Cell-culture and testing laboratories need a disposable 5 mL serological pipette: a graduated tube for moving media, buffers and other watery liquids. One is used for one sample and thrown away, so it must arrive sterile and cost little. The user pushes its mouth into a hand-held controller, draws liquid up, reads the level by eye and lets out the dose.

The controller's rubber nose is a cone that narrows from 9.3 to 4.3 mm over 22 mm and is made for plain round mouths of 8.0 ± 0.1 mm. The mouth goes in about 12 mm, with a push of up to 15 N. Neither liquid nor droplets may reach the controller. The other end must pass a 14 mm neck and reach the conical floor of a tube 120 mm deep. Users touch it against vessel walls to shed the last drop.

The maker produces plastic laboratory ware. It has no equipment for hot-drawing plastic tube, and at this volume no piece can be worked by hand.

| Need | Target or limit |
|---|---|
| Yearly volume | 20 million |
| Largest single draw | at least 6.5 mL |
| Reading | every 0.1 mL, lines at least 3 mm apart |
| Accuracy at 5 mL | ± 2% |
| Suction from the weakest controllers | 3 kPa, with no leak |
| Side load at the tip, held at the mouth | 2 N without breaking |
| Overall length | at most 380 mm |
| Mass (waste is charged by weight) | at most 9 g |
| Storage and use | −20 to 50 °C |
| Sterility assurance level | one in a million |
| Works cost, wrapped and sterile | at most €0.15 |

## Design

**What the brief asks of a plain tube**

Three cases size the pipette.

- Suction: 3 kPa lifts water 306 mm, so the top line must stand lower than that above the tip.
- Touching off: 2 N at the tip bends the whole length about the controller's nose.
- Accuracy: 2% of 5 mL is 0.10 mL, shared by the bore, the tip, the scale and the film left behind.

**From mouth to tip**

1. **The barrel keeps the mouth's diameter.** The nose fixes the mouth at 8 mm. I carry 8 mm down the whole barrel, so one even section serves for sealing and measuring. It passes the 14 mm neck with 3 mm to spare on each side.

2. **An extruded barrel with a separate moulded tip.** Drawing the tip from the barrel would give one piece, but the maker cannot do it. Two other one-piece routes lose:
   - Injection moulding needs a core 342 / 5.95 = 57 diameters long, with draft. Even 0.1° would widen the bore by 0.9 mm over the 257 mm of barrel below the top line, and the line spacing would change by about a third.
   - Blow moulding needs a parison with the barrel's 22.5 mm² of plastic. The nozzle is only 8.6 mm² when solid, so the parison would close it.

   The price of two pieces is a joint below the liquid level.

3. **Clear polystyrene for both.** It is transparent, cheap, stiff and suited to watery liquids, and like material welds to like without adhesive. Polypropylene is hazy, which spoils the reading. Polycarbonate would do the job, but costs more and adds nothing that a throwaway piece needs, so the price aim decides for polystyrene. Polystyrene softens in an autoclave, so the wrapped pipette is sterilised by gamma rays.

**A bore between two limits**

4. **Bore 5.95 mm, wall 1.025 mm.** The section is 27.8 mm², so 0.1 mL takes 3.6 mm.
   - Lines 3 mm apart would allow a 6.5 mm bore. That leaves a wall of only 0.75 mm, too little for the centring lip and weld land of decision 8.
   - A 5.5 mm bore, even with only the required 6.5 mL, needs 314 mm of barrel at 26.5 mm². That is 8.7 g before the tip and plug, and 9.2 g with them: over the limit. With a scale to 7.5 mL it would also be 386 mm long, against 380 mm allowed.

5. **Bore held to ± 0.03 mm.** Volume follows the square of the bore, so this costs 2 × 0.03 / 5.95 = 1%, half the accuracy allowance. The tube is vacuum-sized and gauged in line.

6. **Scale to 7.5 mL.** The tip holds about 0.37 mL. The line for 5 mL, marked zero, therefore stands 30 + 4,634 / 27.8 = 196.7 mm above the tip's end. Twenty-five more divisions bring the top line to 286.6 mm, which needs 2.8 kPa. Going on to 8 mL would use up the 3 kPa.

**Lines that can be read and do not crack the tube**

7. **71 hot-foil lines.** They run from 0.5 mL held to 7.5 mL held. Below and at zero, whole millilitres are full rings, visible from any side; halves and tenths are shorter arcs. Above zero all lines are shorter still, so the two ranges are not confused. Each line is 0.4 mm wide and sunk 0.03 mm, with a rounded bed of about 0.7 mm radius. The lowest stands 4.8 mm above the joint, on straight barrel. The last 55 mm below the mouth carries none, so the seal is on smooth plastic.

**The tip and its joint**

8. **A lip to centre, a ridge to weld.** The barrel's end is countersunk at 90° to 7 mm. A lip on the tip fills the countersink and ends flush with the bore, so no step traps liquid. Outside it lies a flat land 0.5 mm wide. A ridge on the tip, 0.4 mm wide and 0.3 mm high, meets this land and melts under ultrasound.

9. **A slim nozzle that leaves its mould.** The tip is 30 mm long. It starts at 3.2 mm outside with a 1.6 mm orifice, to reach into conical floors and leave little face for a drop to cling to. Surface tension across the orifice can hold 4 × 0.072 / 0.0016 = 180 Pa, which helps keep air from bubbling in while the controller's valve is shut. The nozzle has half a degree of draft inside and out, then swells through an S-curve to 8 mm. The passage nowhere narrows on the way up, so one core forms it.

**Keeping liquid out of the controller**

10. **A bought fibre plug.** It is bonded PET fibre, 6.8 mm across when free and 10 mm long. The bore squeezes it by 12.5%, and friction holds it without glue or a seat. Stronger controllers pull harder than 3 kPa, but even 10 kPa across it pushes with only 0.01 × 27.8 = 0.28 N. A stock plug cut from rod serves the price aim better than a special filter in a housing.

11. **Plug top 18.5 mm below the mouth.** It sits 6.5 mm clear of the seated nose, where the user can see whether it is wet. Its underside is 26.9 mm above the top line, room for 0.75 mL of overshoot. The length is then 286.6 + 26.9 + 10 + 18.5 = 342 mm.

**Bending at the nose and at the top line**

12. **The 1 mm wall carries the touching-off load.** The barrel's section modulus is 34.9 mm³.
    - Where the rubber grips, up to 336 mm from the tip: 2 × 336 / 34.9 = 19 MPa.
    - At the top line: 2 × 286.6 / 34.9 = 16 MPa. The sunk bed raises this about 1.4 times, to 23 MPa, the worst place.

    With polystyrene taken to break at 40 MPa, the pipette stands about 3.4 N.

**Making**

- Tube: extrude, vacuum-size, gauge and cut to 312 mm. Countersink both ends, take 0.2 mm off the mouth's outer edge to spare the rubber nose, and blow clear. Print the scale, registered from the lower end.
- Tip: injection mould over one polished core, held at both ends so that it stays central and forms the orifice.
- Plug: buy cut to length.

**Assembly**

1. Clamp the printed tube. Bring the tip up from below and weld it, with a cupped horn bearing on its shoulder.
2. Push the plug in from the mouth with a pin that stops at depth. The 7 mm countersink leads in the 6.8 mm plug.
3. Check the weld for leaks and the plug for airflow. Weigh delivered water on samples.
4. Wrap, box and irradiate.

**Check against the brief**

| Target | Verdict |
|---|---|
| 20 million a year | Processes suit it; line rates to be tested |
| Draw of 6.5 mL | Met: 7.5 mL |
| 0.1 mL lines, 3 mm apart | Met: 3.6 mm |
| ± 2% at 5 mL | To be tested; the bore takes 1% |
| 3 kPa | Static lift met for water, 2.8 kPa at the top line; filling speed near the top and weld leakage to be tested |
| 2 N at the tip | Barrel and tip met by calculation, 23 MPa at the worst line; weld, under 2 × 30 = 60 N mm, to be tested |
| 15 N push | Met: 2.2 MPa on the mouth's narrow end face; seating force, estimated at 14 N, to be tested |
| Mouth 8.0 ± 0.1 mm | Met at the nominal 8.0 mm; spread in production to be tested |
| No liquid or droplets in the controller | To be tested; the plug and 0.75 mL of overshoot room serve it |
| Neck and 120 mm tube | Met: 8 mm barrel, 330 mm below the nose |
| 380 mm | Met: 342 mm |
| 9 g | Met: about 8 g |
| −20 to 50 °C | Met by the material: polystyrene softens near 90 °C and the plug's PET near 70 °C; both are already glassy at room temperature, so cold brings no glass transition |
| Sterility | To be tested on wrapped, irradiated samples |
| €0.15 | Not costed; polystyrene, the thin wall and the stock plug serve it |

**Trade-offs I accept**

- The weld adds a step and a possible leak that a one-piece tube would not have.
- The barrel is whippy: with a modulus of 3.2 GPa, 2 N moves the tip about 57 mm.
- A soaked plug chokes the flow, and its grip, estimated at 3 to 5 N, is still to be tested.
- Ketones and aromatic solvents attack the polystyrene.
- Numerals and legend are print artwork, still to be laid out.

design.py (build123d, millimetres) builds the pieces and their assembly, and ends with product, the parts list, where each made piece names the folder of its shop programs. Its other words: bodies: what moves as one, the first standing still; joins: how the copies of a body hold; order: each copy with the way it comes from, and how far; stands: false if it is held, hung or bolted down; yearly: how many are made in a year; spec: the ratings, loads, sizes and flows of such a product.

FILE: design.py
from math import cos, pi, radians, sin

from build123d import *


# Tube; heights are measured from the end of the tip
LENGTH = 342
BARREL_D = 8  # the mouth is the standard serological pipette end, for a controller's rubber nose
BORE_D = 5.95  # extruded, and gauged in line to 0.03 either way
BORE_AREA = pi * BORE_D**2 / 4
MOUTH_CHAMFER = 0.2  # spares the rubber nose
COUNTERSINK_D = 7  # at both ends: one leads the plug in, the other centres the tip
COUNTERSINK_DEPTH = (COUNTERSINK_D - BORE_D) / 2

TIP_LENGTH = 30
TIP_HEIGHTS = [0, 6, 10, 14, 18, 22, 26, TIP_LENGTH]
TIP_DS = [3.2, 3.3, 3.6, 4.6, 6.0, 7.1, 7.7, BARREL_D]
TIP_BORES = [1.6, 1.7, 2.0, 3.0, 4.3, 5.3, 5.8, BORE_D]  # from the orifice up
RIDGE_D = (BARREL_D + COUNTERSINK_D) / 2
RIDGE_WIDTH, RIDGE_HEIGHT = 0.4, 0.3  # energy director, drawn as moulded; the weld melts it away

# Graduation in tenths of a millilitre, counted from the zero line toward the tip
CAPACITY = 5000  # cubic millimetres under the zero line
DIVISION = 100 / BORE_AREA
MAIN_DIVISIONS, EXTRA_DIVISIONS = 45, 25
TICK_WIDTH = 0.4
TICK_DEPTH = 0.03  # as far as the hot-foil die sinks a line
# How far each line reaches across the barrel from its upper edge; the same at the back
WHOLE_REACH = 2 * BARREL_D  # a full ring
HALF_REACH, TENTH_REACH = 5.2, 2.3
EXTRA_HALF_REACH, EXTRA_TENTH_REACH = 1.7, 1

# Filter plug
PLUG_D = 6.8  # drawn at its free size; the bore squeezes it by an eighth
PLUG_LENGTH = 10
PLUG_DEPTH = 18.5  # mouth to the top of the plug
PLUG_HEIGHT = LENGTH - PLUG_DEPTH - PLUG_LENGTH

LEAN = 45
GRIP_HEIGHT = 305  # between the scale and the plug
NOSE_TOUCH, NOSE_SEAT = 6, 12  # travel into the nose


def tip_form(diameters):
    """The tip's outside, or its passage, as a solid: a slim cone that swells through an S-curve."""
    end, neck, *shoulder = [(d / 2, height) for d, height in zip(diameters, TIP_HEIGHTS)]
    with BuildPart() as form:
        with BuildSketch(Plane.XZ):
            with BuildLine():
                nozzle = Line(end, neck)
                Spline(neck, *shoulder, tangents=[nozzle % 1, nozzle % 1])
                Polyline(shoulder[-1], (0, TIP_LENGTH), (0, 0), end)
            make_face()
        revolve(axis=Axis.Z)
    return form.part


def make_tip():
    with BuildPart() as tip:
        add(tip_form(TIP_DS))
        add(tip_form(TIP_BORES), mode=Mode.SUBTRACT)
        with BuildSketch(Plane.XZ):
            with Locations((BORE_D / 2, TIP_LENGTH)):  # a lip fills the tube's countersink, flush with the bore
                Polygon((0, 0), (COUNTERSINK_DEPTH, 0), (0, COUNTERSINK_DEPTH), align=None)
            with Locations((RIDGE_D / 2, TIP_LENGTH)):
                Polygon((-RIDGE_WIDTH / 2, 0), (RIDGE_WIDTH / 2, 0), (0, RIDGE_HEIGHT), align=None)
        revolve(axis=Axis.Z)
    return tip.part


ZERO_HEIGHT = TIP_LENGTH + (CAPACITY - tip_form(TIP_BORES).volume) / BORE_AREA
TOP_HEIGHT = ZERO_HEIGHT + EXTRA_DIVISIONS * DIVISION


def tick_reach(division):
    """How far across the barrel that line runs."""
    if division < 0:
        return EXTRA_TENTH_REACH if division % 5 else EXTRA_HALF_REACH
    if division % 5:
        return TENTH_REACH
    return HALF_REACH if division % 10 else WHOLE_REACH


def tick(reach):
    """The bed of one line: a flat arc in section, with no sharp root to start a crack."""
    skin = BARREL_D / 2
    with BuildPart() as bed:
        with BuildSketch(Plane.XZ):
            with BuildLine():
                arc = ThreePointArc((skin, -TICK_WIDTH / 2), (skin - TICK_DEPTH, 0), (skin, TICK_WIDTH / 2))
                Polyline(arc @ 1, (skin + TICK_WIDTH, 0), arc @ 0)
            make_face()
        revolve(axis=Axis.Z)
        with Locations((-skin, 0, 0)):
            Box(2 * reach, 2 * BARREL_D, BARREL_D, mode=Mode.INTERSECT)
    return bed.part


def make_tube():
    divisions = range(-EXTRA_DIVISIONS, MAIN_DIVISIONS + 1)
    ticks = [Pos(0, 0, ZERO_HEIGHT - n * DIVISION) * tick(tick_reach(n)) for n in divisions]
    with BuildPart() as tube:
        with BuildSketch(Plane(origin=(0, 0, TIP_LENGTH), x_dir=(-1, 0, 0), z_dir=(0, 0, 1))):
            Circle(BARREL_D / 2)
            Circle(BORE_D / 2, mode=Mode.SUBTRACT)
        extrude(amount=LENGTH - TIP_LENGTH)
        inner_rims, outer_rims = tube.edges().filter_by(GeomType.CIRCLE).group_by(SortBy.RADIUS)
        chamfer(inner_rims, COUNTERSINK_DEPTH)
        chamfer(outer_rims.sort_by(Axis.Z)[-1], MOUTH_CHAMFER)
        add(ticks, mode=Mode.SUBTRACT)
    return tube.part


def make_filter_plug():
    with BuildPart() as plug:
        with BuildSketch():
            Circle(PLUG_D / 2)
        extrude(amount=PLUG_LENGTH)
    return plug.part


POSE = Location((0, 0, TIP_DS[0] / 2 * sin(radians(LEAN))), (0, LEAN, 0))
TO_MOUTH = [sin(radians(LEAN)), 0, cos(radians(LEAN))]
TO_TIP = [-v for v in TO_MOUTH]
ACROSS = [cos(radians(LEAN)), 0, -sin(radians(LEAN))]


def on_axis(height):
    return list(POSE.position + Vector(TO_MOUTH) * height)


if __name__ == "__main__":
    assembly = Compound(children=[
        POSE * make_tube(),  # Tube-1
        POSE * make_tip(),  # Tip-1
        POSE * Location((0, 0, PLUG_HEIGHT)) * make_filter_plug(),  # Filter plug-1
    ])

product = {
    "name": "5 mL serological pipette",
    "yearly": 20_000_000,
    "pieces": {
        "Tube": {"folder": "tube", "material": "PS medical", "finish": "clear"},
        "Tip": {"folder": "tip", "material": "PS medical", "finish": "clear"},
        "Filter plug": {"bought": f"pipette filter plug, bonded PET fibre, {PLUG_D} x {PLUG_LENGTH}",
                        "material": "felt", "finish": "white felt", "grams": 0.08},
    },
    "bodies": {"pipette": ["Tube-1", "Tip-1", "Filter plug-1"]},
    "joins": [
        ["Tip-1", "Tube-1", "weld"],  # ultrasonic; the tube is clamped, and a cupped horn bears on the tip's shoulder
        ["Filter plug-1", "Tube-1", "press"],  # pushed in by a pin that stops at depth
    ],
    "order": [
        {"put": ["Tube-1"]},
        {"put": ["Tip-1"], "from": TO_TIP, "travel": 10},
        {"put": ["Filter plug-1"], "from": TO_MOUTH, "travel": PLUG_DEPTH + 2 * PLUG_LENGTH},
    ],
    "stands": False,
    "spec": {
        "grams": 8,
        "mates": [["Tube-1", "serological pipette"]],
        "wetted": ["Tube-1", "Tip-1"],
        "meets": ["water"],
        "range_c": [-20, 50],
        "flows": [
            {"of": "air", "bar": 0.03, "in": on_axis(1), "out": on_axis(LENGTH - 1), "bore": 1},
            {"of": "water", "bar": 0.03, "in": on_axis(1), "out": on_axis(TOP_HEIGHT), "bore": 1},
        ],
        "loads": [
            {"on": "Tube-1", "newtons": 15, "way": TO_TIP, "at": on_axis(LENGTH)},  # seating in the nose
            {"on": "Tip-1", "newtons": 2, "way": ACROSS, "at": on_axis(0)},  # touching off on a vessel's wall
        ],
        # The controller's nose is taken as silicone of 2 MPa with a 3 mm wall and friction 0.9
        "acts": [
            {"act": "lift", "mate": "bench", "from": 0, "to": 100, "grip": "Tube-1", "at": on_axis(GRIP_HEIGHT),
             "by": ["weight"], "curve": [[0, 0.08], [100, 0.08]], "source": "worked"},
            {"act": "push mouth into controller nose", "mate": "nose", "from": 0, "to": NOSE_SEAT,
             "grip": "Tube-1", "at": on_axis(GRIP_HEIGHT), "hold": "controller",
             "by": ["friction of the rubber nose on the mouth"],
             "curve": [[0, 0.1], [NOSE_TOUCH, 0.1], [9, 3.5], [NOSE_SEAT, 14]], "source": "worked"},
            {"act": "turn scale into view", "mate": "nose", "from": 0, "to": 180,
             "grip": "Tube-1", "at": on_axis(GRIP_HEIGHT), "hold": "controller",
             "by": ["friction of the rubber nose on the mouth"],
             "curve": [[0, 0], [5, 50], [180, 50]], "source": "worked"},
            {"act": "pull mouth out of controller nose", "mate": "nose", "from": NOSE_SEAT, "to": 0,
             "grip": "Tube-1", "at": on_axis(GRIP_HEIGHT), "hold": "controller",
             "by": ["friction of the rubber nose on the mouth"],
             "curve": [[NOSE_SEAT, 11], [9, 2.7], [NOSE_TOUCH, 0.1], [0, 0.1]], "source": "worked"},
        ],
    },
}
